I am back from a maker of pneumatic components who sells by catalogue to builders of lab instruments and small packing machines. They want a rodless air cylinder with its own guided slide, because their customers have no room for a rod that runs out past the end. They expect to sell 5,000 a year at a middle price, so cost matters, but not before reliability.

**What it must do**
- Stroke 300 mm, horizontal. Each end can be trimmed by at least 3 mm.
- Thrust 88 N at 0.5 MPa, before friction. Supply 0.18 to 0.7 MPa, and it must start at 0.18. Proof pressure 1.05 MPa.
- Carry up to 7 kg, centred on the slide, at up to 400 mm/s, and stop it at the ends.
- The slide must not come loose from its drive at full pressure.
- One shift a day, 5 to 50 °C, in light paper and plastic dust. No air may leak along the stroke, and users won't grease it.

**What it must fit**
- Existing machine beds: four holes, 30 mm across by 375 mm along, for M5 bolts from above or M6 from below.
- Existing tooling plates: load face 40 mm above the bed, four M5 threads, 50 mm across by 30 mm along. Wide plates must pass over everything else.
- Both air hoses at the same end, on M5 fittings.
- The customer's reed switches, each held by an M3 screw and square nut, to be set anywhere along the stroke. No wires on the slide.

**Limits**
- At most 460 mm long and 100 mm wide, without fittings and switches.
- At most 1.8 kg.

The maker assembles by hand at benches with small presses. Special tooling is acceptable only if this volume pays for it, and there will be no automatic assembly line.

The designer's answer:

**What the numbers ask for**

Thrust of 88 N at 0.5 MPa needs 176 mm² of piston. A 15 mm bore gives 177 mm², so 124 N at 0.7 MPa but only 32 N at 0.18 MPa. All starting friction must fit inside that 32 N.

The moving parts weigh about 0.4 kg. With 7 kg at 400 mm/s they bring ½ × 7.4 × 0.4² = 0.59 J to each stop.

**Getting force out of a closed tube**

1. **Magnets pull through the tube wall.** A slotted barrel with a sealing band would hold the slide more firmly, but it leaks along the slot and lets dust in. A closed tube does neither. The price is a coupling that can slip.

2. **Four ring magnets and five steel yokes, inside and out.** Like poles face each other across the three middle yokes, and unlike poles face through the wall. I estimate 150 N at breakaway, against 124 N of thrust. Three magnets would give roughly three quarters of that, 113 N, and would slip. At 60 °C I still expect about 136 N.

3. **A thin stainless 304 tube, 15 mm inside and 16.6 mm outside.** The inner yokes are 14 mm across and the outer ones have a 17.6 mm bore, so 1.8 mm separates them. The wall takes 0.8 mm of that and each running gap 0.5 mm. Hoop stress at proof pressure is 1.05 × 15 / (2 × 0.8) = 10 MPa. The wall could be weaker, but not magnetic.

4. **Acetal rings do the rubbing.** Two run on the tube and two in it. With all play to one side, each yoke still clears the tube by 0.25 mm, and the piston's aluminium lands by 0.2 mm. The smaller figure is the wear allowance.

**Keeping 7 kg off the tube**

5. **Two 12 mm shafts carry the block.** Without them the load would turn about the tube. At mid-stroke each shaft takes 36 N over 362 mm. With simply supported ends it sags 36 × 362³ / (48 × 210,000 × 998) = 0.17 mm. Its own weight and the play in bushes and plates add about 0.08 mm. The magnet sleeve floats 0.25 mm a side in the block and 0.1 mm on the tube, so the payload stays off the tube. A 10 mm shaft would sag 0.35 mm and use up the float.

6. **Four oil-filled bronze bushes, 15 mm outside.** At steady speed each carries 18 N on 12 × 12 mm, or 0.13 MPa. A stop pushes 26 mm to one side of the tube. Braking the full load takes 1.34 J / 6 mm = 223 N on average, which adds 223 × 26 / 48 = 121 N at each end of the block, about 0.8 MPa if one bush takes it all. A high load also tips the block, which is still to be worked out. Even compact ball bushes for this shaft are 19 mm outside. The shaft and tube axes are 27.35 mm apart and the circlip grooves have a radius of 17.35 mm, so only 0.5 mm of wall would be left there.

7. **The shafts lie 8.5 mm below the tube's axis.** This leaves room above the right one for the stops, in plates 39 mm high. Tooling plates at 40 mm pass over them.

**Both hoses at one end**

8. **The left shaft is the return pipe.** An outside pipe would add width and joints. The shaft has a 4 mm bore and an M5 port in its end. A cross drilling in the far plate leads from it to the tube. At 400 mm/s the piston needs 71 cm³/s, which is 10 m/s in the 3 mm feed hole. The drilling makes that plate 22.5 mm thick; the other needs 12.5 mm.

**One length rules the frame**

9. **The solid shaft sets the gap.** It bottoms in both plates, which stand 362 mm apart. The bed holes lie 6.5 mm behind the inner faces and so meet the 375 mm pitch. After 300 mm of stroke and 1 mm at each stop, 60 mm remains for the block. The hollow shaft is screwed into the thick plate and clamped in the thin one, so its length needs no fitting. The tube is pressed into the thick plate and has 0.4 mm of end room in the thin one.

10. **Aluminium plates.** Finished, the two hold about 85 cm³. Steel would add 85 × 5.1 = 430 g, for 1.92 kg in all, and break the mass limit.

**Stopping the load, not the piston**

11. **M8 × 1 shock absorbers meet the block.** Stops inside the tube would send the load's 0.59 J through the magnets, which can take only about 95 N (mean) × 5.5 mm = 0.52 J before they slip. With full thrust over its 6 mm stroke, each absorber has to take 0.59 + 124 × 0.006 = 1.34 J, and is rated for 2.9 J. That is like stopping 2 × 1.34 / 0.4² = 17 kg without thrust, and the absorber's damping must suit it. Bolts with urethane tips would take about 0.2 J, enough for only 2 kg at 400 mm/s. The absorber's body stands 1 mm proud and is the fixed stop; the model shows the plungers pressed in. Hardened pads in the block meet the steel plungers. The absorbers are wearing parts, and unscrew from outside.

12. **Long noses on the piston.** With the stops untrimmed they stand about 3 mm off the end of the tube's seat, and catch a piston that snaps back into register. Trimming adds as much to that gap, so the instructions limit it to 3.5 mm.

**Dust, grease and switches**

13. **Rubber scrapers at both ends of the magnet sleeve** wipe the tube. Grease packed under the outer magnets feeds the two rings that run on the tube, through three grooves in each.

14. **A slotted rail on the plates' right sides** takes M3 square nuts and the leads. A bar magnet glued into the block's side trips the switches.

**Making it at 5,000 a year**

- Plates, block and rail: 6063-T6 extrusions, sawn and machined, anodised. The dies form the feet, voids and slots. The block's three bores are finished in one set-up to keep them parallel.
- Shafts: C45, turned, ground and hard chromed. Tube: drawn to its bore, ends turned, outside ground.
- Sleeve and piston ends: turned 6061-T6. Piston rod: threaded 304.
- Yokes and spacers: stamped DC01.
- Wear rings: moulded acetal, gated on a flat so that the scar touches nothing. Scrapers: moulded nitrile.
- Pads: headed, hardened and ground.
- Bought: shock absorbers, magnets, bushes, piston seal, O-rings, ball plug, circlips, snap ring, screws, nuts and washers.

**Assembly and service**

1. Fill the sleeve over a non-magnetic mandrel. The stack pushes itself apart, so a ram holds it while the snap ring goes in.
2. Press bushes and pads into the block, glue the switch magnet, and fit the sleeve between spacers and circlips.
3. Build the piston on its rod with thread locker.
4. Fit ball, O-rings and both shafts to the thick plate, then press in the tube.
5. Slide on the block over a tapered plug, then push the piston into register.
6. Fit the thin plate, tighten the shaft screw and then the clamp, and add stops and rail.

To change the piston seal, take off the rail and thin plate, slide the block to the open end and hold it there, then clamp the piston's nose and draw it out against the magnets.

**Check against the brief**

- Stroke 300 mm: met. Trim: met, 3.5 mm at each end.
- Thrust: met, 88 N at 0.5 MPa.
- Starting at 0.18 MPa: to be tested. I estimate 23 to 29 N of friction against 32 N, the thinnest margin here. Over the last 6 mm the absorber's spring adds up to about 4 N, so at 29 N the slide could halt just short of the stop. If the test shows this, the scrapers must grip less, or the absorbers need a weaker spring.
- Proof pressure: to be tested, with air at both ports, as 186 N on one side would slip the magnets; the stress in the tube is low.
- 7 kg carried: met when centred, with 0.25 mm of sag and play against 0.35 mm of float. 400 mm/s: to be tested.
- Stopping 7 kg from 400 mm/s: to be tested. The absorbers are rated for 2.9 J against 1.34 J.
- Slide stays coupled, up to 50 °C: to be tested by a pull test. A slipped piston needs about 100 N to go back, more than 0.5 MPa gives, so the instructions need a safe way to bring it back.
- No leak along the stroke: met by the closed tube. Dust, 5 to 50 °C and a life without greasing: to be tested.
- Bed holes, load face, tooling clearance and hose end: met, with 30 × 375 mm, four M5 at 50 × 30 mm, 40 mm over 39 mm plates, and both ports at the thin plate.
- Switches: can be set along the whole stroke; signal to be tested. No wires on the slide: met.
- Length: met, 442 mm over the shock absorbers. Width: met, 87.4 mm over the parked switch screws.
- Mass: met, 1.49 kg.
- Price: not costed. Whether 5,000 a year pays for the dies, moulds and stamping tools isn't shown either, and needs quotes.

Two more trade-offs: the 40 mm load face leaves only 1.15 mm of block above the circlip grooves, and the pressed tube needs a puller.

design.py (build123d, millimetres) builds the pieces and their assembly, and ends with product, the parts list, where each made piece names the folder of its shop programs. Its other words: bodies: what moves as one, the first standing still; joins: how the copies of a body hold; joints: a tree, each at 0 in the pose drawn; flexible: thin and springy; stops: copies that meet at the end of a range; order: each copy with the way it comes from, and how far; show: about six seconds of the product at work; carries: the load of its use; yearly: how many are made in a year; spec: the ratings, loads, sizes and flows of such a product; drives: what moves each axis; tools: tool points with their payload.

FILE: design.py
"""Magnetically coupled rodless air cylinder with a guided slide: 15 mm bore, 300 mm stroke."""

from math import radians, tan

from build123d import *


# Layout: the tube lies along y, the thick plate at -y, the switch rail at +x
STROKE = 300
BLOCK_L = 60
STOP_PROUD = 1
GAP = STROKE + BLOCK_L + 2 * STOP_PROUD
SLIDE_AT = -5
TUBE_Z = 21.5
SHAFT_X, SHAFT_Z = 26, 13
STOP_Z = 29

# Shop standards
LEAD_IN = 0.5
EDGE = 0.3
DRILL_POINT = 140
PITCH = {3: 0.5, 4: 0.7, 5: 0.8, 6: 1}
TAP_DRILL = {3: 2.5, 4: 3.3, 5: 4.2, 6: 5, 8: 7}
FINE_PITCH = 1
MOUTH = 0.2
DRAFT = 0.5

# End plates
PLATE_W, PLATE_H = 75, 39
THICK_T, THIN_T = 22.5, 12.5
SETBACK, SETBACK_Z = 0.5, 33.5
FOOT_LAND, FOOT_RELIEF = 2.5, 0.5
FIX_PITCH, FIX_INSET = 30, 6.5
FIX_D, FIX_CBORE_D, FIX_CBORE_DEPTH = 5.6, 9.5, 5
FIX_THREAD, FIX_THREAD_DEPTH, FIX_CORE_D = 6, 9.5, 5.2  # M6 from below, whose core lets an M5 bolt through
SEAT_DEPTH, SHORT_SEAT_DEPTH = 5, 3
TUBE_SEAT_D, TUBE_PRESS = 16.7, 0.03  # behind its gasket the thick plate's seat grips the tube
NEAR_TUBE_DEPTH, FAR_TUBE_DEPTH = 9, 6.5
CORD = 1.5  # gaskets
TUBE_GASKET_D, SHAFT_GASKET_D = 16.5, 11.5
TUBE_GROOVE_D, SHAFT_GROOVE_D = 19.1, 14.3
GASKET_GROOVE_W, GASKET_INSET = 2, 2.5
END_SCREW, END_CLEAR_D, END_CBORE_D, END_CBORE_DEPTH = 6, 6.6, 11, 6.5  # ISO 4762 M6
SPIGOT_TAP_DEPTH, SPIGOT_DRILL_DEPTH = 16.5, 19.5
PASSAGE_Z, PASSAGE_INSET = 15.5, 18.5  # return passage
CROSS_D, CROSS_DEPTH, FEED_D, FEED_DEPTH = 3.5, 38.5, 3, 19
BALL_D, BALL_INSET = 4, 3.4  # pressed down to the step of its seat
BALL_SEAT_D, BALL_SEAT_DEPTH, BALL_DRILL_D, BALL_DRILL_DEPTH = 3.95, 4, 3.8, 4.6
PORT, PORT_Z = 5, 17.5  # air ports M5 x 0.8
SLIT_W = 0.8
CLAMP_SCREW, CLAMP_SCREW_L, CLAMP_Z = 4, 12, 23  # close over the shaft, to spare the jaw
CLAMP_CLEAR_D, CLAMP_CBORE_D, CLAMP_CBORE_DEPTH = 4.5, 8, 6.5

# Tube and guide shafts
BORE, TUBE_D = 15, 16.6
TUBE_END_ROOM = 0.4  # the tube is fast in the thick plate, and free to grow with heat in the thin one
TUBE_L = NEAR_TUBE_DEPTH + GAP + FAR_TUBE_DEPTH - TUBE_END_ROOM
TUBE_MOUTH_D, TUBE_MOUTH_L = 15.7, 1.3  # 15 degrees, from outside the fitted piston seal
TUBE_NOSE_D = 16.1  # the bore of the fitted gasket
SEAL_LEAD, SEAL_LEAD_L = 0.3, 0.8
GUIDE_D, GUIDE_PLAY = 12, 0.06
SHAFT_D = GUIDE_D - GUIDE_PLAY
SOLID_L = SEAT_DEPTH + GAP + SHORT_SEAT_DEPTH
END_TAP_DEPTH, END_DRILL_DEPTH = 12, 15
THICK_SCREW_L, THIN_SCREW_L = 20, 12
HOLLOW_L = SEAT_DEPTH + GAP + THIN_T
HOLLOW_BORE = 4
SPIGOT, SPIGOT_L, SPIGOT_CHAMFER = 8, 10, 0.7  # M8 x 1
RELIEF_D, RELIEF_W = 6.6, 1.5
SHAFT_AF, SHAFT_FLAT_L = 10, 4  # spanner flats at the port end
PORT_TAP_DEPTH, PORT_DRILL_DEPTH = 7, 10

# Slide block
BLOCK_W, BLOCK_TOP, BEVEL = 72, 40, 6
CHANNEL_IN, CHANNEL_OUT, CHANNEL_DEPTH = 6, 16.5, 1
BELLY_R, LOBE_Z, LOBE_X, ARCH_Z, ARCH_X = 20, 2, 21.5, 4.5, 18.5
LOBE_R, ARCH_R = 6, 4
VOID_X, VOID_Z, VOID_W, VOID_H, VOID_R = 32.75, 25, 3.5, 5.5, 0.5
BLOCK_BORE = 33
CLIP_GROOVE_D, CLIP_GROOVE_W, CLIP_INSET = 34.7, 1.3, 3.5  # DIN 472, 33 x 1.2
LOAD_THREAD, LOAD_ACROSS, LOAD_ALONG = 5, 50, 30  # four M5 x 0.8 for the load
LOAD_TAP_DEPTH, LOAD_DRILL_DEPTH = 8, 10.5
BUSH_D, BUSH_L, BUSH_PRESS = 15, 12, 0.04  # ISO 2795, 12 x 15 x 12
BUSH_BORE = GUIDE_D + 0.04  # 12 E7, which closes to H7 when the bush is pressed in
PAD_D, PAD_L, PAD_LEAD, PAD_PRESS = 7, 6, 0.7, 0.025
PAD_DRILL_D, PAD_REAM_DEPTH = 6.8, 5.5
# The switch magnet lies in the void, poles along the travel. It gives one peak of 3.2 to 4.5 mT in a switch
# whose element lies at the slot, within 3 mm of the rail's face; its side lobes stay under 2 mT.
TRIP_W, TRIP_H, TRIP_L = 3.2, 5.2, 20
GLUE_HOLE_D = 4

# Magnetic coupling: like poles face each other across a yoke, unlike poles through the tube.
# Only the wear rings touch the tube: the yokes stay clear with every play taken up to one side.
MAGNETS, MAGNET_T, YOKE_T = 4, 3.5, 2
POLE_PITCH = MAGNET_T + YOKE_T
STACK_L = MAGNETS * POLE_PITCH + YOKE_T
OUTER_D, OUTER_MAGNET_BORE = 25, 17.8
OUTER_YOKE_D, OUTER_YOKE_BORE = 24.9, 17.6
INNER_D, INNER_MAGNET_BORE, INNER_YOKE_BORE = 14, 4.1, 4.2
SLEEVE_D, SLEEVE_BORE, SLEEVE_L = 32.5, 25.1, 46.8  # floats 0.25 a side, with 0.6 of end play in the block and 0.6 over its stack
SHOULDER_T = 1.5  # the stack, which pushes itself apart, is shut in between this shoulder and a snap ring
SNAP_GROOVE_D, SNAP_GROOVE_W, SNAP_INSET = 25.8, 1.3, 1.5  # snap ring SB 25
SNAP_BORE, SNAP_T, SNAP_GAP = 22.3, 1.2, 4
SPACER_BORE, INNER_SPACER_BORE = 21, 20
SPACER_D, SPACER_T, INNER_SPACER_T = 32.8, 1.6, 1
WEAR_PLAY, RECESS_R, GATE_FLAT = 0.2, 0.8, 0.6  # the flat is deeper than a gate's scar is high
OUTER_WEAR_L, GREASE_GROOVES, GREASE_GROOVE_W = 8.5, 3, 1.5
STACK_AT = SHOULDER_T + OUTER_WEAR_L + (STACK_L - SLEEVE_L) / 2
RECESS_D, SCRAPER_D, SCRAPER_L, SCRAPER_RIM = 22, 22.3, 2.5, 1
LIP_D, LIP_T, LIP_LAND, HEEL_D, HEEL_T = 16, 0.8, 0.3, 17.2, 1.1
CLIP_T, CLIP_BORE, CLIP_OFFSET, CLIP_GAP, CLIP_TURN = 1.2, 29.4, 0.6, 36, 35
LUG_D, LUG_HOLE_D, LUG_R, LUG_ANGLE = 5, 2.5, 14.4, 26

# Piston
ROD_THREAD, ROD_ENGAGED, ROD_THREAD_L = 4, 6.5, 8
ROD_L = STACK_L + 2 * ROD_ENGAGED
# At either stop the nose stands about 3 mm off the seat's floor, which catches a piston that snaps into register.
PISTON_D, PISTON_END_L, PISTON_LAND = 14.3, 23.5, 1.5
PISTON_TAP_DEPTH, PISTON_DRILL_DEPTH = 8, 10.5
WEAR_SEAT_D, WEAR_SEAT_L, PISTON_WEAR_BORE, PISTON_WEAR_L = 11.9, 5.2, 12, 5
SEAL_GROOVE_D, SEAL_GROOVE_W = 11, 2.2
SEAL_D, SEAL_BORE, SEAL_W = 15.4, 10.8, 1.5  # free sizes; under 15.6 on its groove, and squeezed by an eighth
NOSE_D, NOSE_AF, FLAT_L = 9, 7, 3.5
SEAL_GROOVE_AT = WEAR_SEAT_L + PISTON_LAND
NOSE_AT = SEAL_GROOVE_AT + SEAL_GROOVE_W + PISTON_LAND

# Stroke stops: shock absorbers, whose plungers stand out by 6 until the block presses them in
STOP_THREAD, STOP_L, STOP_CHAMFER = 8, 40.8, 0.7  # M8 x 1
STOP_SLOT_W, STOP_SLOT_DEPTH = 1, 1.5
PLUNGER_D = 2.8
NUT_AF, NUT_T = 12, 4

# Switch rail
RAIL_L, RAIL_AT = 384, -2
RAIL_BOTTOM, RAIL_TOP, RAIL_W, RAIL_FOOT_W = 1.5, 20.5, 7.5, 9.5
RAIL_BACK, RAIL_WALL, RAIL_LIP, RAIL_LIP_Z, RAIL_WEB_X = 2, 1.5, 1.3, 8, 2.7
SLOT_Z = 16
SLOT_H, SLOT_MOUTH = 6, 3.4  # takes a DIN 562 M3 nut
RAIL_SCREW, RAIL_SCREW_L, RAIL_HOLE_INSET, RAIL_CBORE_D = 3, 6, 4, 6.4
RAIL_TAP_DEPTH, RAIL_DRILL_DEPTH = 4.8, 5.6
TOOTHED_D, TOOTHED_BORE, TOOTHED_T = 6, 3.2, 0.4  # lock washer DIN 6797 J for M3
TOOTHED_ROOT_D, TOOTHED_GAP, TOOTHED_TEETH = 4.6, 0.7, 6
RAIL_SEAT = RAIL_BACK - TOOTHED_T  # the washer is let into the slot's floor, so the screw keeps its length of thread
RAIL_SCREWS_Y = [RAIL_AT + side * (RAIL_L / 2 - RAIL_HOLE_INSET) for side in (-1, 1)]
SWITCH_SCREWS_Y, SWITCH_SCREW_L = (85.5, 152.5), 8
SQUARE_NUT_AF, SQUARE_NUT_T = 5.5, 1.8  # DIN 562 M3
WASHER_D, WASHER_BORE, WASHER_T = 7, 3.2, 0.5
LOCK_WASHER_D, LOCK_WASHER_BORE, LOCK_WASHER_T, LOCK_WASHER_SET, LOCK_WASHER_TURN = 5.6, 3.1, 1, 1, 0.97  # DIN 7980 M3

UP = (Align.CENTER, Align.CENTER, Align.MIN)
DOWN = (Align.CENTER, Align.CENTER, Align.MAX)


def facing(origin, normal):
    """A plane on a face, for the holes that enter there."""
    return Plane(origin, z_dir=normal)


def point_length(d):
    return d / 2 / tan(radians(DRILL_POINT / 2))


def drilled(d, depth):
    """A blind hole that ends in the drill's point."""
    Hole(d / 2, depth)
    with Locations((0, 0, -depth)):
        Cone(0, d / 2, point_length(d), align=DOWN, mode=Mode.SUBTRACT)


def tapped(thread, depth, drill_depth=None):
    """A thread with a chamfered mouth, and the tap drill's hole under it if it is blind."""
    CounterSinkHole(thread / 2, thread / 2 + MOUTH, depth, counter_sink_angle=90)
    if drill_depth:
        drilled(TAP_DRILL[thread], drill_depth)


def seat(d, depth, groove_d=None):
    """A bored seat with its lead-in, and the groove of its gasket."""
    Hole(d / 2, depth)
    Cone(d / 2, d / 2 + EDGE, EDGE, align=DOWN, mode=Mode.SUBTRACT)
    if groove_d:
        with Locations((0, 0, -GASKET_INSET)):
            Cylinder(groove_d / 2, GASKET_GROOVE_W, mode=Mode.SUBTRACT)


def half_section(points):
    """Half the section of a round piece, from (radius, z) corners."""
    with BuildSketch(Plane.XZ) as section:
        with BuildLine():
            Polyline(*points, close=True)
        make_face()
    return section.sketch


def plate_section(thickness, out):
    """The extruded section of an end plate in (y, z); its inner face is y = 0, its outer face lies toward out."""
    corners = [
        (0, 0), (FOOT_LAND, 0), (FOOT_LAND + FOOT_RELIEF, FOOT_RELIEF),
        (thickness - FOOT_LAND - FOOT_RELIEF, FOOT_RELIEF), (thickness - FOOT_LAND, 0), (thickness, 0),
        (thickness, PLATE_H - EDGE), (thickness - EDGE, PLATE_H),
        (SETBACK + EDGE, PLATE_H), (SETBACK, PLATE_H - EDGE),
        (SETBACK, SETBACK_Z + SETBACK), (0, SETBACK_Z),
    ]
    with BuildSketch(Plane.YZ) as section:
        with BuildLine():
            Polyline(*[(out * y, z) for y, z in corners], close=True)
        make_face()
    return section.sketch


def plate_holes(thickness, out, tube_seat_d, tube_seat_depth, solid_seat_depth, rail_screw_y):
    """The holes that both end plates have."""
    inward, outward = (0, -out, 0), (0, out, 0)
    fixings = [(side * FIX_PITCH / 2, out * FIX_INSET) for side in (-1, 1)]
    with Locations(*[(x, y, PLATE_H) for x, y in fixings]):
        seat(FIX_CBORE_D, FIX_CBORE_DEPTH)
        Hole(FIX_D / 2, PLATE_H)
    with Locations(*[facing((x, y, FOOT_RELIEF), (0, 0, -1)) for x, y in fixings]):
        tapped(FIX_THREAD, FIX_THREAD_DEPTH)
    with Locations(facing((0, 0, TUBE_Z), inward)):
        seat(TUBE_SEAT_D, GASKET_INSET, TUBE_GROOVE_D)
        Hole(tube_seat_d / 2, tube_seat_depth)
    with Locations(facing((SHAFT_X, 0, SHAFT_Z), inward)):
        seat(GUIDE_D, solid_seat_depth)
    with Locations(facing((SHAFT_X, out * thickness, SHAFT_Z), outward)):
        CounterBoreHole(END_CLEAR_D / 2, END_CBORE_D / 2, END_CBORE_DEPTH, thickness)
    with Locations(facing((SHAFT_X, out * thickness, STOP_Z), outward)):
        tapped(STOP_THREAD, thickness)
    with Locations(facing((PLATE_W / 2, rail_screw_y, SLOT_Z), (1, 0, 0))):
        tapped(RAIL_SCREW, RAIL_TAP_DEPTH, RAIL_DRILL_DEPTH)


def make_thick_plate():
    """Turns the air round: from the hollow shaft through a cross drilling into the tube."""
    with BuildPart() as plate:
        extrude(plate_section(THICK_T, -1), PLATE_W / 2, both=True)
        plate_holes(THICK_T, -1, TUBE_D - TUBE_PRESS, NEAR_TUBE_DEPTH, SEAT_DEPTH, RAIL_SCREWS_Y[0] + GAP / 2)
        with Locations(facing((-SHAFT_X, 0, SHAFT_Z), (0, 1, 0))):
            seat(GUIDE_D, SEAT_DEPTH, SHAFT_GROOVE_D)
            Hole(SPIGOT / 2, SPIGOT_TAP_DEPTH)
            drilled(TAP_DRILL[SPIGOT], SPIGOT_DRILL_DEPTH)
        with Locations(facing((0, 0, PASSAGE_Z), (0, 1, 0))):
            drilled(FEED_D, FEED_DEPTH)
        with Locations(facing((-PLATE_W / 2, -PASSAGE_INSET, PASSAGE_Z), (-1, 0, 0))):
            seat(BALL_SEAT_D, BALL_SEAT_DEPTH)
            drilled(BALL_DRILL_D, BALL_DRILL_DEPTH)
            drilled(CROSS_D, CROSS_DEPTH)
    return plate.part


def make_thin_plate():
    """Has the tube's port, and clamps the hollow shaft, whose mouth is the other port."""
    with BuildPart() as plate:
        extrude(plate_section(THIN_T, 1), PLATE_W / 2, both=True)
        plate_holes(THIN_T, 1, TUBE_SEAT_D, FAR_TUBE_DEPTH, SHORT_SEAT_DEPTH, RAIL_SCREWS_Y[1] - GAP / 2)
        with Locations(facing((-SHAFT_X, 0, SHAFT_Z), (0, -1, 0))):
            seat(GUIDE_D, THIN_T)
        with Locations(facing((0, THIN_T, PORT_Z), (0, 1, 0))):
            tapped(PORT, THIN_T - FAR_TUBE_DEPTH)
        with Locations((-SHAFT_X, THIN_T / 2, SHAFT_Z)):
            Box(SLIT_W, THIN_T, PLATE_H - SHAFT_Z, align=UP, mode=Mode.SUBTRACT)
        with Locations(facing((-PLATE_W / 2, FIX_INSET, CLAMP_Z), (-1, 0, 0))):
            CounterBoreHole(CLAMP_CLEAR_D / 2, CLAMP_CBORE_D / 2, CLAMP_CBORE_DEPTH, PLATE_W / 2 - SHAFT_X)
            Hole(CLAMP_SCREW / 2, (PLATE_W - FIX_PITCH) / 2)
    return plate.part


def make_cylinder_tube():
    r, bore, nose, mouth = TUBE_D / 2, BORE / 2, TUBE_NOSE_D / 2, TUBE_MOUTH_D / 2
    with BuildPart() as tube:
        revolve(half_section([
            (mouth, 0), (nose, 0), (r, SEAL_LEAD_L),
            (r, TUBE_L - SEAL_LEAD_L), (nose, TUBE_L), (mouth, TUBE_L),
            (bore, TUBE_L - TUBE_MOUTH_L), (bore, TUBE_MOUTH_L),
        ]), Axis.Z)
    return tube.part


def make_hollow_shaft():
    """z = 0 is the shoulder that seats in the thick plate."""
    r, spigot = SHAFT_D / 2, SPIGOT / 2
    with BuildPart() as shaft:
        revolve(half_section([
            (HOLLOW_BORE / 2, -SPIGOT_L), (spigot - SPIGOT_CHAMFER, -SPIGOT_L), (spigot, SPIGOT_CHAMFER - SPIGOT_L),
            (spigot, -RELIEF_W), (RELIEF_D / 2, -RELIEF_W), (RELIEF_D / 2, 0),
            (r - SEAL_LEAD, 0), (r, SEAL_LEAD_L), (r, HOLLOW_L - LEAD_IN), (r - LEAD_IN, HOLLOW_L),
            (HOLLOW_BORE / 2, HOLLOW_L),
        ]), Axis.Z)
        with Locations((0, 0, HOLLOW_L)):
            tapped(PORT, PORT_TAP_DEPTH, PORT_DRILL_DEPTH)
        with Locations(*[(0, side * (SHAFT_AF + SHAFT_D) / 2, HOLLOW_L) for side in (-1, 1)]):
            Box(SHAFT_D, SHAFT_D, SHAFT_FLAT_L, align=DOWN, mode=Mode.SUBTRACT)
    return shaft.part


def make_solid_shaft():
    with BuildPart() as shaft:
        Cylinder(SHAFT_D / 2, SOLID_L, align=UP)
        chamfer(shaft.edges().filter_by(GeomType.CIRCLE), LEAD_IN)
        with Locations(facing((0, 0, 0), (0, 0, -1)), facing((0, 0, SOLID_L), (0, 0, 1))):
            tapped(END_SCREW, END_TAP_DEPTH, END_DRILL_DEPTH)
    return shaft.part


def block_section():
    """The extruded section of the slide block in (x, z), with the two voids for the switch magnet."""
    side = BLOCK_W / 2
    with BuildSketch(Plane.XZ) as section:
        with BuildLine():
            Polyline(
                (0, BLOCK_TOP), (CHANNEL_IN, BLOCK_TOP), (CHANNEL_IN + CHANNEL_DEPTH, BLOCK_TOP - CHANNEL_DEPTH),
                (CHANNEL_OUT - CHANNEL_DEPTH, BLOCK_TOP - CHANNEL_DEPTH), (CHANNEL_OUT, BLOCK_TOP),
                (side - BEVEL, BLOCK_TOP), (side, BLOCK_TOP - BEVEL), (side, LOBE_Z),
                (LOBE_X, LOBE_Z), (ARCH_X, ARCH_Z), (0, ARCH_Z), close=True,
            )
        make_face()
        mirror(about=Plane.YZ)
        with BuildSketch(mode=Mode.PRIVATE) as belly:
            with Locations((0, TUBE_Z)):
                Circle(BELLY_R)
            Rectangle(BLOCK_W, TUBE_Z, align=(Align.CENTER, Align.MIN), mode=Mode.INTERSECT)
        add(belly.sketch_local)
        fillet([v for v in section.vertices() if v.Y < SHAFT_Z and abs(v.X) > LOBE_X + 1], LOBE_R)
        fillet([v for v in section.vertices() if v.Y < SHAFT_Z and 1 < abs(v.X) < LOBE_X + 1], ARCH_R)
        with Locations((-VOID_X, VOID_Z), (VOID_X, VOID_Z)):
            RectangleRounded(VOID_W, VOID_H, VOID_R, mode=Mode.SUBTRACT)
    return section.sketch


def make_slide_block():
    with BuildPart() as block:
        extrude(block_section(), BLOCK_L / 2, both=True)
        for end in (-1, 1):
            y, normal = end * BLOCK_L / 2, (0, end, 0)
            with Locations(facing((0, y, TUBE_Z), normal)):
                CounterSinkHole(BLOCK_BORE / 2, BLOCK_BORE / 2 + LEAD_IN, BLOCK_L, counter_sink_angle=90)
                with Locations((0, 0, -CLIP_INSET)):
                    Cylinder(CLIP_GROOVE_D / 2, CLIP_GROOVE_W, align=DOWN, mode=Mode.SUBTRACT)
            with Locations(*[facing((x, y, SHAFT_Z), normal) for x in (-SHAFT_X, SHAFT_X)]):
                seat(BUSH_D, BLOCK_L)
            with Locations(facing((SHAFT_X, y, STOP_Z), normal)):
                seat(PAD_D, PAD_REAM_DEPTH)
                Hole(PAD_DRILL_D / 2, PAD_L)
        with Locations((0, 0, BLOCK_TOP)), GridLocations(LOAD_ACROSS, LOAD_ALONG, 2, 2):
            tapped(LOAD_THREAD, LOAD_TAP_DEPTH, LOAD_DRILL_DEPTH)
        with Locations(facing((BLOCK_W / 2, 0, VOID_Z), (1, 0, 0))):
            Hole(GLUE_HOLE_D / 2, BLOCK_W / 2 - VOID_X)
    return block.part


def make_guide_bush():
    with BuildPart() as bush:
        Cylinder((BUSH_D + BUSH_PRESS) / 2, BUSH_L, align=UP)
        Hole(BUSH_BORE / 2)
        chamfer(bush.edges().filter_by(GeomType.CIRCLE), EDGE)
    return bush.part


def make_strike_pad():
    """z = 0 is the face that meets the stop."""
    with BuildPart() as pad:
        Cylinder((PAD_D + PAD_PRESS) / 2, PAD_L, align=UP)
        chamfer(pad.edges().filter_by(GeomType.CIRCLE).sort_by(Axis.Z)[-1], PAD_LEAD)
        chamfer(pad.edges().filter_by(GeomType.CIRCLE).sort_by(Axis.Z)[0], EDGE)
    return pad.part


def make_magnet_sleeve():
    """z = 0 is the end with the shoulder, which lies toward the thick plate."""
    with BuildPart() as sleeve:
        Cylinder(SLEEVE_D / 2, SLEEVE_L, align=UP)
        Hole(INNER_SPACER_BORE / 2)
        chamfer(sleeve.edges().filter_by(GeomType.CIRCLE), EDGE)
        with Locations((0, 0, SLEEVE_L)):
            seat(SLEEVE_BORE, SLEEVE_L - SHOULDER_T)
        with Locations((0, 0, SLEEVE_L - SNAP_INSET)):
            Cylinder(SNAP_GROOVE_D / 2, SNAP_GROOVE_W, align=DOWN, mode=Mode.SUBTRACT)
    return sleeve.part


def flat_ring(d, bore, thickness):
    with BuildPart() as ring:
        with BuildSketch():
            Circle(d / 2)
            Circle(bore / 2, mode=Mode.SUBTRACT)
        extrude(amount=thickness)
    return ring.part


def make_snap_ring():
    """As it sits in its groove."""
    with BuildPart() as ring:
        with BuildSketch():
            Circle(SNAP_GROOVE_D / 2)
            Circle(SNAP_BORE / 2, mode=Mode.SUBTRACT)
            Rectangle(SNAP_GROOVE_D, SNAP_GAP, align=(Align.MIN, Align.CENTER), mode=Mode.SUBTRACT)
        extrude(amount=SNAP_T)
    return ring.part


def make_outer_yoke():
    return flat_ring(OUTER_YOKE_D, OUTER_YOKE_BORE, YOKE_T)


def make_inner_yoke():
    return flat_ring(INNER_D, INNER_YOKE_BORE, YOKE_T)


def make_outer_magnet():
    return flat_ring(OUTER_D, OUTER_MAGNET_BORE, MAGNET_T)


def make_inner_magnet():
    return flat_ring(INNER_D, INNER_MAGNET_BORE, MAGNET_T)


def make_slider_spacer():
    return flat_ring(SPACER_D, SPACER_BORE, SPACER_T)


def make_inner_spacer():
    return flat_ring(OUTER_YOKE_D, INNER_SPACER_BORE, INNER_SPACER_T)


def make_outer_wear_ring():
    """z = 0 lies on the last yoke; the recess at the other end takes the scraper. A flat keeps the gate's scar off the sleeve.
    Grooves carry grease along the land, from the store under the magnets."""
    slope, bore, floor = tan(radians(DRAFT)), (TUBE_D + WEAR_PLAY) / 2, OUTER_WEAR_L - SCRAPER_L
    rim = OUTER_D / 2 - slope * OUTER_WEAR_L
    with BuildPart() as ring:
        revolve(half_section([
            (bore + EDGE, 0), (OUTER_D / 2, 0), (rim, OUTER_WEAR_L - EDGE), (rim - EDGE, OUTER_WEAR_L),
            (RECESS_D / 2 + slope * SCRAPER_L, OUTER_WEAR_L), (RECESS_D / 2, floor),
            (bore + EDGE, floor), (bore, floor - EDGE), (bore, EDGE),
        ]), Axis.Z)
        fillet(ring.edges().filter_by_position(Axis.Z, floor, floor).filter_by(GeomType.CIRCLE).sort_by(SortBy.RADIUS)[-1], RECESS_R)
        with PolarLocations(bore, GREASE_GROOVES):
            Cone(GREASE_GROOVE_W / 2, GREASE_GROOVE_W / 2 + slope * floor, floor, align=UP, mode=Mode.SUBTRACT)
        split(bisect_by=Plane((OUTER_D / 2 - GATE_FLAT, 0, 0), z_dir=(1, 0, slope)), keep=Keep.BOTTOM)
    return ring.part


def make_scraper():
    """The lip points to +z, out of the block."""
    r, lip = SCRAPER_D / 2, LIP_D / 2
    with BuildPart() as scraper:
        revolve(half_section([
            (HEEL_D / 2, 0), (r - RECESS_R, 0), (r, RECESS_R), (r, SCRAPER_L), (r - SCRAPER_RIM, SCRAPER_L),
            (r - SCRAPER_RIM - EDGE, HEEL_T), (HEEL_D / 2 + LIP_T, HEEL_T),
            (lip + LIP_T, SCRAPER_L), (lip, SCRAPER_L), (lip, SCRAPER_L - LIP_LAND),
        ]), Axis.Z)
    return scraper.part


def make_piston_rod():
    with BuildPart() as rod:
        Cylinder(ROD_THREAD / 2, ROD_L, align=UP)
        chamfer(rod.edges().filter_by(GeomType.CIRCLE), LEAD_IN)
    return rod.part


def make_piston_end():
    """z = 0 squeezes the magnet stack. Both ends have the groove; the seal goes in either."""
    r, groove = PISTON_D / 2, SEAL_GROOVE_D / 2
    with BuildPart() as end:
        revolve(half_section([
            (0, 0), (WEAR_SEAT_D / 2 - EDGE, 0), (WEAR_SEAT_D / 2, EDGE), (WEAR_SEAT_D / 2, WEAR_SEAT_L),
            (r, WEAR_SEAT_L), (r, SEAL_GROOVE_AT), (groove, SEAL_GROOVE_AT),
            (groove, SEAL_GROOVE_AT + SEAL_GROOVE_W), (r, SEAL_GROOVE_AT + SEAL_GROOVE_W),
            (r, NOSE_AT - LEAD_IN), (r - LEAD_IN, NOSE_AT), (NOSE_D / 2, NOSE_AT),
            (NOSE_D / 2, PISTON_END_L - LEAD_IN), (NOSE_D / 2 - LEAD_IN, PISTON_END_L), (0, PISTON_END_L),
        ]), Axis.Z)
        with Locations(facing((0, 0, 0), (0, 0, -1))):
            tapped(ROD_THREAD, PISTON_TAP_DEPTH, PISTON_DRILL_DEPTH)
        with Locations(*[(side * (NOSE_AF + NOSE_D) / 2, 0, PISTON_END_L) for side in (-1, 1)]):
            Box(NOSE_D, NOSE_D, FLAT_L, align=DOWN, mode=Mode.SUBTRACT)
    return end.part


def make_piston_wear_ring():
    """A flat keeps the gate's scar off the tube, and lets the air through to the seal."""
    r = (BORE - WEAR_PLAY) / 2
    with BuildPart() as ring:
        Cylinder(r, PISTON_WEAR_L, align=UP)
        chamfer(ring.edges().filter_by(GeomType.CIRCLE).sort_by(Axis.Z)[-1], EDGE)
        Hole(PISTON_WEAR_BORE / 2)
        split(bisect_by=Plane.YZ.offset(r - GATE_FLAT), keep=Keep.BOTTOM)
    return ring.part


def make_piston_seal():
    """Waisted section, tight in both directions."""
    with BuildPart() as seal:
        with BuildSketch(Plane.XZ):
            with Locations(((SEAL_BORE + SEAL_W) / 2, 0), ((SEAL_D - SEAL_W) / 2, 0)):
                Circle(SEAL_W / 2)
        revolve(axis=Axis.Z)
    return seal.part


def make_shock_absorber():
    """As it is at the end of the stroke, with its plunger pressed in. z = 0 is the end that meets the block; a slot turns the other."""
    with BuildPart() as absorber:
        Cylinder(STOP_THREAD / 2, STOP_L, align=UP)
        chamfer(absorber.edges().filter_by(GeomType.CIRCLE), STOP_CHAMFER)
        with BuildSketch():
            Circle(PLUNGER_D / 2 + MOUTH)
            Circle(PLUNGER_D / 2, mode=Mode.SUBTRACT)
        extrude(amount=EDGE, mode=Mode.SUBTRACT)
        with Locations((0, 0, STOP_L)):
            Box(2 * STOP_THREAD, STOP_SLOT_W, STOP_SLOT_DEPTH, align=DOWN, mode=Mode.SUBTRACT)
    return absorber.part


def rail_section():
    """In (x, z): a slot for the switch nuts above, a groove for the leads below. x = 0 lies on the plates."""
    floor, ceiling = RAIL_BOTTOM + RAIL_WALL, SLOT_Z - SLOT_H / 2 - RAIL_WALL
    corner, middle = (Align.MIN, Align.MIN), (Align.MIN, Align.CENTER)
    with BuildSketch(Plane.XZ) as section:
        with Locations((0, ceiling)):
            Rectangle(RAIL_W, RAIL_TOP - ceiling, align=corner)
        with Locations((RAIL_BACK, SLOT_Z)):
            Rectangle(RAIL_W - RAIL_LIP - RAIL_BACK, SLOT_H, align=middle, mode=Mode.SUBTRACT)
            Rectangle(RAIL_W, SLOT_MOUTH, align=middle, mode=Mode.SUBTRACT)
        with Locations((RAIL_WEB_X, floor)):
            Rectangle(RAIL_WALL, ceiling - floor, align=corner)
        with Locations((0, RAIL_BOTTOM)):
            Rectangle(RAIL_FOOT_W, RAIL_WALL, align=corner)
        with Locations((RAIL_FOOT_W - RAIL_LIP, floor)):
            Rectangle(RAIL_LIP, RAIL_LIP_Z - floor, align=corner)
        fillet(section.vertices(), EDGE)
    return section.sketch


def make_switch_rail():
    with BuildPart() as rail:
        extrude(rail_section(), RAIL_L / 2, both=True)
        with Locations(*[facing((RAIL_W, y - RAIL_AT, SLOT_Z), (1, 0, 0)) for y in RAIL_SCREWS_Y]):
            CounterBoreHole(SLOT_MOUTH / 2, RAIL_CBORE_D / 2, RAIL_W - RAIL_SEAT, RAIL_W)
    return rail.part


def make_circlip():
    """DIN 472, as it sits in its groove; the gap points to +x."""
    with BuildPart() as clip:
        with BuildSketch():
            Circle(CLIP_GROOVE_D / 2)
            with Locations((CLIP_OFFSET, 0)):
                Circle(CLIP_BORE / 2, mode=Mode.SUBTRACT)
            half_gap = CLIP_GROOVE_D * tan(radians(CLIP_GAP / 2))
            Polygon((0, 0), (CLIP_GROOVE_D, -half_gap), (CLIP_GROOVE_D, half_gap), align=None, mode=Mode.SUBTRACT)
            with PolarLocations(LUG_R, 2, -LUG_ANGLE, 2 * LUG_ANGLE, endpoint=True):
                Circle(LUG_D / 2)
                Circle(LUG_HOLE_D / 2, mode=Mode.SUBTRACT)
        extrude(amount=CLIP_T)
    return clip.part


def make_cap_screw(d, length):
    """ISO 4762."""
    head, key = {4: (7, 3), 6: (10, 5)}[d]
    with BuildPart() as screw:
        Cylinder(head / 2, d, align=UP)
        Cylinder(d / 2, length, align=DOWN)
        rims = screw.edges().filter_by(GeomType.CIRCLE).sort_by(Axis.Z)
        chamfer([rims[0], rims[-1]], d / 10)
        with BuildSketch(Plane.XY.offset(d)):
            RegularPolygon(key / 2, 6, major_radius=False)
        extrude(amount=-0.55 * d, mode=Mode.SUBTRACT)
    return screw.part


def make_pan_screw(length):
    """ISO 7045 M3."""
    head, height, crown, recess, blade = 5.6, 2.4, 1.3, 3, 0.7
    with BuildPart() as screw:
        Cylinder(head / 2, height, align=UP)
        fillet(screw.edges().filter_by(GeomType.CIRCLE).sort_by(Axis.Z)[-1], crown)
        Cylinder(RAIL_SCREW / 2, length, align=DOWN)
        chamfer(screw.edges().filter_by(GeomType.CIRCLE).sort_by(Axis.Z)[0], EDGE)
        with BuildSketch(Plane.XY.offset(height)):
            Rectangle(recess, blade)
            Rectangle(blade, recess)
        extrude(amount=-crown, mode=Mode.SUBTRACT)
    return screw.part


def make_lock_nut():
    with BuildPart() as nut:
        with BuildSketch():
            RegularPolygon(NUT_AF / 2, 6, major_radius=False)
        extrude(amount=NUT_T)
        r, flare = NUT_AF / 2 - MOUTH, NUT_T / 2 / tan(radians(30))
        revolve(half_section([(0, 0), (r, 0), (r + flare, NUT_T / 2), (r, NUT_T), (0, NUT_T)]), Axis.Z, mode=Mode.INTERSECT)
        Hole(STOP_THREAD / 2)
    return nut.part


def make_square_nut():
    with BuildPart() as nut:
        Box(SQUARE_NUT_AF, SQUARE_NUT_AF, SQUARE_NUT_T, align=UP)
        chamfer(nut.faces().sort_by(Axis.Z)[0].edges(), MOUTH)
        Hole(RAIL_SCREW / 2)
    return nut.part


def make_washer():
    return flat_ring(WASHER_D, WASHER_BORE, WASHER_T)


def make_lock_washer():
    """At its free height: it is flattened only when a switch is clamped."""
    r, bore = LOCK_WASHER_D / 2, LOCK_WASHER_BORE / 2
    with BuildPart() as washer:
        with BuildLine() as coil:
            Helix(LOCK_WASHER_SET / LOCK_WASHER_TURN, LOCK_WASHER_SET, bore)
        sweep(half_section([(bore, 0), (r, 0), (r, LOCK_WASHER_T), (bore, LOCK_WASHER_T)]), coil.line, is_frenet=True)
    return washer.part


def make_toothed_washer():
    """As it lies under a tight screw, with its teeth pressed flat."""
    with BuildPart() as washer:
        with BuildSketch():
            Circle(TOOTHED_D / 2)
            Circle(TOOTHED_BORE / 2, mode=Mode.SUBTRACT)
            with PolarLocations(0, TOOTHED_TEETH):
                Rectangle(TOOTHED_ROOT_D / 2, TOOTHED_GAP, align=(Align.MIN, Align.CENTER), mode=Mode.SUBTRACT)
        extrude(amount=TOOTHED_T)
    return washer.part


def make_o_ring(bore):
    with BuildPart() as ring:
        Torus((bore + CORD) / 2, CORD / 2)
    return ring.part


def make_ball_plug():
    with BuildPart() as ball:
        Sphere(BALL_D / 2)
    return ball.part


def make_switch_magnet():
    """The poles are the two ends, along y."""
    with BuildPart() as magnet:
        Box(TRIP_W, TRIP_L, TRIP_H)
        chamfer(magnet.edges(), EDGE)
    return magnet.part


def along_y(x, y, z, way=1):
    """Lays a round piece with its z along way x y."""
    return Location((x, y, z), (-90 * way, 0, 0))


def along_x(x, y, z, way=1):
    return Location((x, y, z), (0, 90 * way, 0))


def on_tube(offset, way=1):
    """On the tube's axis, offset from the middle of the block toward way x y, and pointing that way."""
    return along_y(0, SLIDE_AT + way * offset, TUBE_Z, way)


def on_stack(offset, way=1):
    """The same, from the middle of the magnet stacks."""
    return on_tube(way * STACK_AT + offset, way)

NEAR, FAR = -GAP / 2, GAP / 2
ENDS = (-1, 1)

if __name__ == "__main__":
    bush, pad, absorber = make_guide_bush(), make_strike_pad(), make_shock_absorber()
    outer_yoke, outer_magnet = make_outer_yoke(), make_outer_magnet()
    inner_yoke, inner_magnet = make_inner_yoke(), make_inner_magnet()
    outer_wear, scraper, piston_wear = make_outer_wear_ring(), make_scraper(), make_piston_wear_ring()
    spacer, circlip = make_slider_spacer(), make_circlip()
    piston_end, nut, tube_gasket = make_piston_end(), make_lock_nut(), make_o_ring(TUBE_GASKET_D)
    rail_screw, switch_screw = make_pan_screw(RAIL_SCREW_L), make_pan_screw(SWITCH_SCREW_L)
    square_nut, washer, lock_washer = make_square_nut(), make_washer(), make_lock_washer()
    toothed_washer = make_toothed_washer()
    yokes = [on_stack(k * POLE_PITCH - STACK_L / 2) for k in range(MAGNETS + 1)]
    magnets = [on_stack(k * POLE_PITCH + YOKE_T - STACK_L / 2) for k in range(MAGNETS)]
    clip_seat = BLOCK_L / 2 - CLIP_INSET - CLIP_T
    nose = GAP / 2 - STOP_PROUD
    rail_x = PLATE_W / 2

    assembly = Compound(children=[
        Location((0, NEAR, 0)) * make_thick_plate(),  # Thick plate-1
        Location((0, FAR, 0)) * make_thin_plate(),  # Thin plate-1
        along_y(0, NEAR - NEAR_TUBE_DEPTH, TUBE_Z) * make_cylinder_tube(),  # Cylinder tube-1
        along_y(-SHAFT_X, NEAR - SEAT_DEPTH, SHAFT_Z) * make_hollow_shaft(),  # Hollow shaft-1
        along_y(SHAFT_X, NEAR - SEAT_DEPTH, SHAFT_Z) * make_solid_shaft(),  # Solid shaft-1
        *[along_y(0, end * (FAR + GASKET_INSET), TUBE_Z) * tube_gasket for end in ENDS],  # Tube gasket
        along_y(-SHAFT_X, NEAR - GASKET_INSET, SHAFT_Z) * make_o_ring(SHAFT_GASKET_D),  # Shaft gasket-1
        Location((BALL_INSET - PLATE_W / 2, NEAR - PASSAGE_INSET, PASSAGE_Z)) * make_ball_plug(),  # Ball plug-1
        along_y(SHAFT_X, NEAR - THICK_T + END_CBORE_DEPTH, SHAFT_Z, -1) * make_cap_screw(END_SCREW, THICK_SCREW_L),  # Long shaft screw-1
        along_y(SHAFT_X, FAR + THIN_T - END_CBORE_DEPTH, SHAFT_Z) * make_cap_screw(END_SCREW, THIN_SCREW_L),  # Short shaft screw-1
        along_x(CLAMP_CBORE_DEPTH - PLATE_W / 2, FAR + FIX_INSET, CLAMP_Z, -1) * make_cap_screw(CLAMP_SCREW, CLAMP_SCREW_L),  # Clamp screw-1
        *[along_y(SHAFT_X, end * nose, STOP_Z, end) * absorber for end in ENDS],  # Shock absorber
        along_y(SHAFT_X, NEAR - THICK_T, STOP_Z, -1) * nut,  # Lock nut-1
        along_y(SHAFT_X, FAR + THIN_T, STOP_Z) * nut,  # Lock nut-2
        Location((rail_x, RAIL_AT, 0)) * make_switch_rail(),  # Switch rail-1
        *[along_x(rail_x + RAIL_SEAT, y, SLOT_Z) * toothed_washer for y in RAIL_SCREWS_Y],  # Rail lock washer
        *[along_x(rail_x + RAIL_BACK, y, SLOT_Z) * rail_screw for y in RAIL_SCREWS_Y],  # Rail screw
        *[along_x(rail_x + RAIL_W - RAIL_LIP, y, SLOT_Z, -1) * square_nut for y in SWITCH_SCREWS_Y],  # Switch nut
        *[along_x(rail_x + RAIL_W, y, SLOT_Z) * washer for y in SWITCH_SCREWS_Y],  # Switch washer
        *[along_x(rail_x + RAIL_W + WASHER_T, y, SLOT_Z) * lock_washer for y in SWITCH_SCREWS_Y],  # Lock washer
        *[along_x(rail_x + RAIL_BACK + SWITCH_SCREW_L, y, SLOT_Z) * switch_screw for y in SWITCH_SCREWS_Y],  # Switch screw
        Location((0, SLIDE_AT, 0)) * make_slide_block(),  # Slide block-1
        *[along_y(side * SHAFT_X, SLIDE_AT + end * BLOCK_L / 2, SHAFT_Z, -end) * bush for end in ENDS for side in ENDS],  # Guide bush
        *[along_y(SHAFT_X, SLIDE_AT + end * BLOCK_L / 2, STOP_Z, -end) * pad for end in ENDS],  # Strike pad
        Location((VOID_X, SLIDE_AT, VOID_Z)) * make_switch_magnet(),  # Switch magnet-1
        on_tube(-SLEEVE_L / 2) * make_magnet_sleeve(),  # Magnet sleeve-1
        *[place * outer_yoke for place in yokes],  # Outer yoke
        *[place * outer_magnet for place in magnets],  # Outer magnet
        *[on_stack(STACK_L / 2, end) * outer_wear for end in ENDS],  # Outer wear ring
        *[on_stack(STACK_L / 2 + OUTER_WEAR_L - SCRAPER_L, end) * scraper for end in ENDS],  # Scraper
        on_stack(STACK_L / 2 + OUTER_WEAR_L) * make_inner_spacer(),  # Inner spacer-1
        on_tube(SLEEVE_L / 2 - SNAP_INSET - SNAP_T) * make_snap_ring(),  # Snap ring-1
        *[on_tube(clip_seat - SPACER_T, end) * spacer for end in ENDS],  # Slider spacer
        *[on_tube(clip_seat, end) * Rot(0, 0, CLIP_TURN) * circlip for end in ENDS],  # Circlip
        on_stack(-ROD_L / 2) * make_piston_rod(),  # Piston rod-1
        *[place * inner_yoke for place in yokes],  # Inner yoke
        *[place * inner_magnet for place in magnets],  # Inner magnet
        *[on_stack(STACK_L / 2, end) * piston_end for end in ENDS],  # Piston end
        *[on_stack(STACK_L / 2, end) * piston_wear for end in ENDS],  # Piston wear ring
        on_stack(STACK_L / 2 + SEAL_GROOVE_AT + SEAL_GROOVE_W / 2) * make_piston_seal(),  # Piston seal-1
    ])


def copies(name, count):
    return [f"{name}-{k}" for k in range(1, count + 1)]


def made(folder, material, finish, *threads):
    return {"folder": folder, "material": material, "finish": finish, **({"threads": list(threads)} if threads else {})}


def thread(male, d, pitch, start, end):
    return {"male": male, "d": d, "pitch": pitch, "from": start, "to": end}


def put(names, way, travel):
    return {"put": [names] if isinstance(names, str) else names, "from": way, "travel": travel}


def stack(side):
    """Yokes and magnets in the order in which they lie along y."""
    names = [f"{side} {kind}-{k}" for k in range(1, MAGNETS + 1) for kind in ("yoke", "magnet")]
    return names + [f"{side} yoke-{MAGNETS + 1}"]


FROM_NEAR, FROM_FAR, FROM_LEFT, FROM_RIGHT = [0, -1, 0], [0, 1, 0], [-1, 0, 0], [1, 0, 0]
TRAVEL = [-STROKE / 2 - SLIDE_AT, STROKE / 2 - SLIDE_AT]
PROFILE, ANODISED, NICKEL = "aluminium 6063-T6", "aluminium", "nickel steel"

# Supply: compressed air, 0.18 to 0.7 MPa, from the host's five-port valve to two M5 ports at the thin plate.
# The plate's port drives the slide toward the thick plate; the hollow shaft's port drives it back.
# The unit has no electrics: switches and their leads are the buyer's, and go under the two switch screws,
# which until then are parked against the slot's floor with their washers loose and captive.
product = {
    "name": "Magnetically coupled rodless cylinder, slider type, 15 x 300",
    "yearly": 5000,
    "pieces": {
        "Thick plate": made(
            "thick_plate", PROFILE, ANODISED,
            thread(False, SPIGOT, FINE_PITCH, [-SHAFT_X, -SEAT_DEPTH, SHAFT_Z], [-SHAFT_X, -SPIGOT_TAP_DEPTH, SHAFT_Z]),
            thread(False, STOP_THREAD, FINE_PITCH, [SHAFT_X, 0, STOP_Z], [SHAFT_X, -THICK_T, STOP_Z]),
        ),
        "Thin plate": made(
            "thin_plate", PROFILE, ANODISED,
            thread(False, STOP_THREAD, FINE_PITCH, [SHAFT_X, 0, STOP_Z], [SHAFT_X, THIN_T, STOP_Z]),
        ),
        "Cylinder tube": made("cylinder_tube", "stainless steel 304", "stainless steel"),
        "Hollow shaft": made("hollow_shaft", "steel C45", "chrome", thread(True, SPIGOT, FINE_PITCH, [0, 0, -SPIGOT_L], [0, 0, -RELIEF_W])),
        "Solid shaft": made("solid_shaft", "steel C45", "chrome"),
        "Shock absorber": {
            "bought": "shock absorber M8 x 1 with fixed stop, stroke 6, body 40.8 long, 2.9 J, for 17 kg effective mass",
            "material": "steel", "finish": NICKEL, "grams": 15,
            "threads": [thread(True, STOP_THREAD, FINE_PITCH, [0, 0, 0], [0, 0, STOP_L])],
        },
        "Switch rail": made("switch_rail", PROFILE, ANODISED),
        "Slide block": made("slide_block", PROFILE, ANODISED),
        "Strike pad": made("strike_pad", "steel C45", "steel"),
        "Magnet sleeve": made("magnet_sleeve", "aluminium 6061-T6", "aluminium"),
        "Outer yoke": made("outer_yoke", "steel DC01", "zinc steel"),
        "Outer wear ring": made("outer_wear_ring", "acetal (POM)", "dark grey plastic"),
        "Scraper": made("scraper", "rubber NBR", "black rubber"),
        "Inner spacer": made("inner_spacer", "steel DC01", NICKEL),
        "Slider spacer": made("slider_spacer", "steel DC01", NICKEL),
        "Piston rod": made(
            "piston_rod", "stainless steel 304", "stainless steel",
            thread(True, ROD_THREAD, PITCH[ROD_THREAD], [0, 0, 0], [0, 0, ROD_THREAD_L]),
            thread(True, ROD_THREAD, PITCH[ROD_THREAD], [0, 0, ROD_L], [0, 0, ROD_L - ROD_THREAD_L]),
        ),
        "Inner yoke": made("inner_yoke", "steel DC01", "zinc steel"),
        "Piston end": made(
            "piston_end", "aluminium 6061-T6", "aluminium",
            thread(False, ROD_THREAD, PITCH[ROD_THREAD], [0, 0, 0], [0, 0, PISTON_TAP_DEPTH]),
        ),
        "Piston wear ring": made("piston_wear_ring", "acetal (POM)", "dark grey plastic"),
        "Guide bush": {"bought": "oil-filled sintered bronze bush ISO 2795 12 x 15 x 12", "material": "sintered bronze", "finish": "bronze", "grams": 5.1},
        "Outer magnet": {"bought": "NdFeB ring magnet N40H (1.26 T) 25 x 17.8 x 3.5, axial, ground to 0.05", "material": "NdFeB", "finish": NICKEL, "grams": 6.4},
        "Inner magnet": {"bought": "NdFeB ring magnet N40H (1.26 T) 14 x 4.1 x 3.5, axial, ground to 0.05", "material": "NdFeB", "finish": NICKEL, "grams": 3.7},
        "Switch magnet": {"bought": "NdFeB bar magnet N52 (1.44 T) 3.2 x 5.2 x 20, magnetised along its length", "material": "NdFeB", "finish": NICKEL, "grams": 2.5},
        "Piston seal": {"bought": "pneumatic piston seal, NBR, double acting, for bore 15 and groove 11 x 2.2", "material": "rubber NBR", "finish": "black rubber", "grams": 0.15},
        "Tube gasket": {"bought": "ORING 16.5x1.5", "material": "rubber NBR"},
        "Shaft gasket": {"bought": "ORING 11.5x1.5", "material": "rubber NBR"},
        "Ball plug": {"bought": "BALL 4"},
        "Circlip": {"bought": "internal circlip DIN 472 33 x 1.2", "material": "spring steel", "finish": NICKEL, "grams": 2.2, "flexible": True},
        "Snap ring": {"bought": "snap ring for bores SB 25, 1.75 x 1.2", "material": "spring steel", "finish": "blackened steel", "grams": 1.2, "flexible": True},
        "Long shaft screw": {"bought": "ISO4762 M6x20", "finish": NICKEL},
        "Short shaft screw": {"bought": "ISO4762 M6x12", "finish": NICKEL},
        "Clamp screw": {"bought": "ISO4762 M4x12", "finish": NICKEL},
        "Lock nut": {
            "bought": "thin hexagon nut M8 x 1, 12 across flats, 4 thick", "material": "steel", "finish": NICKEL, "grams": 2.3,
            "threads": [thread(False, STOP_THREAD, FINE_PITCH, [0, 0, 0], [0, 0, NUT_T])],
        },
        "Rail screw": {"bought": "ISO7045 M3x6", "finish": NICKEL},
        "Rail lock washer": {"bought": "toothed lock washer DIN 6797 J M3", "material": "spring steel", "finish": NICKEL, "grams": 0.05},
        "Switch screw": {"bought": "ISO7045 M3x8", "finish": NICKEL},
        "Switch washer": {"bought": "ISO7089 M3", "finish": NICKEL},
        "Lock washer": {"bought": "split lock washer DIN 7980 M3", "material": "spring steel", "finish": NICKEL, "grams": 0.13},
        "Switch nut": {
            "bought": "square nut DIN 562 M3", "material": "steel", "finish": NICKEL, "grams": 0.35,
            "threads": [thread(False, RAIL_SCREW, PITCH[RAIL_SCREW], [0, 0, 0], [0, 0, SQUARE_NUT_T])],
        },
    },
    "bodies": {
        "frame": ["Thick plate-1"],
        "carriage": [
            "Slide block-1", *copies("Guide bush", 4), *copies("Strike pad", 2), "Switch magnet-1",
            "Magnet sleeve-1", *stack("Outer"), *copies("Outer wear ring", 2), *copies("Scraper", 2),
            "Inner spacer-1", "Snap ring-1", *copies("Slider spacer", 2), *copies("Circlip", 2),
            "Piston rod-1", *stack("Inner"), *copies("Piston end", 2), *copies("Piston wear ring", 2), "Piston seal-1",
        ],
    },
    "joins": [
        ["Ball plug-1", "Thick plate-1", "press"],
        ["Cylinder tube-1", "Thick plate-1", "press"],  # holds about 700 N; air on the tube's end and the seals' drag give 50 N
        ["Thin plate-1", "Hollow shaft-1", "clamp"],  # clamp screw at 1.3 N m; it also keeps the shaft from unscrewing
        *[[name, "Slide block-1", "press"] for name in copies("Guide bush", 4) + copies("Strike pad", 2)],
        ["Switch magnet-1", "Slide block-1", "glue"],
        *[[name, "Slide block-1", "snap"] for name in copies("Circlip", 2)],  # closed with pliers and let go in the groove
        ["Snap ring-1", "Magnet sleeve-1", "snap"],
        # Thread locker
        *[[name, "Piston rod-1", "glue"] for name in copies("Piston end", 2)],
        *[[name, "Solid shaft-1", "glue"] for name in ("Long shaft screw-1", "Short shaft screw-1")],
        *[[inner, outer, "magnet"] for inner, outer in zip(copies("Inner magnet", MAGNETS), copies("Outer magnet", MAGNETS))],
    ],
    "joints": [{"name": "slide", "type": "slide", "on": "frame", "moves": "carriage", "at": [0, SLIDE_AT, TUBE_Z], "axis": [0, 1, 0], "range": TRAVEL}],
    # Each absorber takes 2.9 J; the full payload at 400 mm/s, with full thrust over the plunger's 6 mm, brings 1.34 J.
    # Its body is the fixed stop, and may be screwed in by 3.5 mm. The host machine guards the pinch between block and plates.
    "stops": [
        {"joint": "slide", "at": TRAVEL[0], "between": ["Strike pad-1", "Shock absorber-1"]},
        {"joint": "slide", "at": TRAVEL[1], "between": ["Strike pad-2", "Shock absorber-2"]},
    ],
    # 177 mm2 of piston: 88 N at 0.5 MPa, 124 N at 0.7 MPa, before friction
    "drives": [{"joint": "slide", "by": ["Cylinder tube-1", "Piston end-2"], "rated": 88, "peak": 124, "speed": 400, "brake": False}],
    "tools": [{"on": "Slide block-1", "at": [0, SLIDE_AT, BLOCK_TOP], "payload_kg": 7}],
    "carries": [{"on": ["Slide block-1"], "newtons": 69}],
    "order": [
        {"group": "near wiper", "steps": [{"put": ["Outer wear ring-1"]}, put("Scraper-1", FROM_NEAR, 10)]},
        {"group": "far wiper", "steps": [{"put": ["Outer wear ring-2"]}, put("Scraper-2", FROM_FAR, 10)]},
        # The sleeve stands on its shoulder and is filled over a non-magnetic mandrel. A ram holds the stack down
        # while the snap ring goes in. The room under the magnets and the rings' grooves are packed with grease.
        {"group": "sleeve", "steps": [
            {"put": ["Magnet sleeve-1"]},
            *[put(name, FROM_FAR, 55) for name in ["@near wiper", *stack("Outer"), "@far wiper", "Inner spacer-1"]],
            put("Snap ring-1", FROM_FAR, 15),
        ]},
        # The bushes go in on a mandrel whose shoulder stops on the block's face.
        # A gauge rod sets the switch magnet in the middle of its void, and glue is fed in through the side hole.
        {"group": "block", "steps": [
            {"put": ["Slide block-1"]},
            put(["Guide bush-1", "Guide bush-2", "Strike pad-1"], FROM_NEAR, 25),
            put(["Guide bush-3", "Guide bush-4", "Strike pad-2"], FROM_FAR, 25),
            put("Switch magnet-1", FROM_FAR, 50),
            put("Circlip-1", FROM_NEAR, 15), put("Slider spacer-1", FROM_FAR, 65),
            put("@sleeve", FROM_FAR, 65),
            put("Slider spacer-2", FROM_FAR, 15), put("Circlip-2", FROM_FAR, 15),
        ]},
        {"group": "piston", "steps": [
            {"put": ["Piston end-1"]},
            put("Piston wear ring-1", FROM_FAR, 15), put("Piston rod-1", FROM_FAR, 15),
            *[put(name, FROM_FAR, ROD_L) for name in stack("Inner")],
            {"group": "sealed end", "steps": [{"put": ["Piston end-2"]}, put("Piston seal-1", FROM_FAR, 15), put("Piston wear ring-2", FROM_NEAR, 15)]},
            put("@sealed end", FROM_FAR, 15),
        ]},
        {"group": "port plate", "steps": [{"put": ["Thin plate-1"]}, put("Tube gasket-2", FROM_NEAR, 15)]},
        {"group": "rail", "steps": [
            {"put": ["Switch rail-1"]},
            put("Switch nut-1", FROM_FAR, 115), put("Switch nut-2", FROM_FAR, 50),
            *[put(copies(name, 2), FROM_RIGHT, 15) for name in ("Switch washer", "Lock washer", "Switch screw")],
        ]},
        {"put": ["Thick plate-1"]},
        put("Ball plug-1", FROM_LEFT, 15),
        put(["Tube gasket-1", "Shaft gasket-1"], FROM_FAR, 15),
        put("Hollow shaft-1", FROM_FAR, 25),
        put("Solid shaft-1", FROM_FAR, 15), put("Long shaft screw-1", FROM_NEAR, 35),
        # The tube is greased inside and out, and pressed home by a collet on its outside, which spares its mouth.
        put("Cylinder tube-1", FROM_FAR, 20),
        # The shafts are oiled, and a tapered plug in the tube's mouth opens the scrapers' lips.
        # The greased piston goes in by hand, seal last, and a rod pushes it on into register.
        put("@block", FROM_FAR, 240), put("@piston", FROM_FAR, 240),
        put("@port plate", FROM_FAR, 25),
        put("Short shaft screw-1", FROM_FAR, 25), put("Clamp screw-1", FROM_LEFT, 25),
        put("Shock absorber-1", FROM_NEAR, 35), put("Lock nut-1", FROM_NEAR, 15),
        put("Shock absorber-2", FROM_FAR, 25), put("Lock nut-2", FROM_FAR, 15),
        put("@rail", FROM_RIGHT, 20),
        *[put(copies(name, 2), FROM_RIGHT, 20) for name in ("Rail lock washer", "Rail screw")],
    ],
    "show": [
        {"move": {"slide": TRAVEL[0]}, "seconds": 0.8},
        {"move": {"slide": TRAVEL[1]}, "seconds": 1.4},
        {"move": {"slide": TRAVEL[0]}, "seconds": 1.4},
        {"move": {"slide": TRAVEL[1]}, "seconds": 1.4},
        {"move": {"slide": 0}, "seconds": 0.8},
    ],
    "spec": {
        "size": [None, GAP + 2 * (STOP_L - STOP_PROUD), BLOCK_TOP],
        "grams": 1490,
        "mates": [["Thin plate-1", "M5"], ["Hollow shaft-1", "M5"], ["Slide block-1", "M5"], ["Thick plate-1", "M6"], ["Thin plate-1", "M6"]],
        "work": [{"drive": "slide", "by": "fluid", "out": "slide", "travel": STROKE, "newtons": 88, "rated": 124}],
        "loads": [{"in": "Cylinder tube-1", "bar": 10.5}, {"in": "Hollow shaft-1", "bar": 10.5}, {"joint": "slide", "newtons": 124}],
        "flows": [
            {"of": "air", "bar": 7, "in": [0, FAR + THIN_T - 1, PORT_Z], "out": [0, FAR - 20, TUBE_Z], "bore": 2.5},
            {"of": "air", "bar": 7, "in": [-SHAFT_X, FAR + THIN_T - 1, SHAFT_Z], "out": [0, NEAR + 20, TUBE_Z], "bore": 2.5},
        ],
    },
}
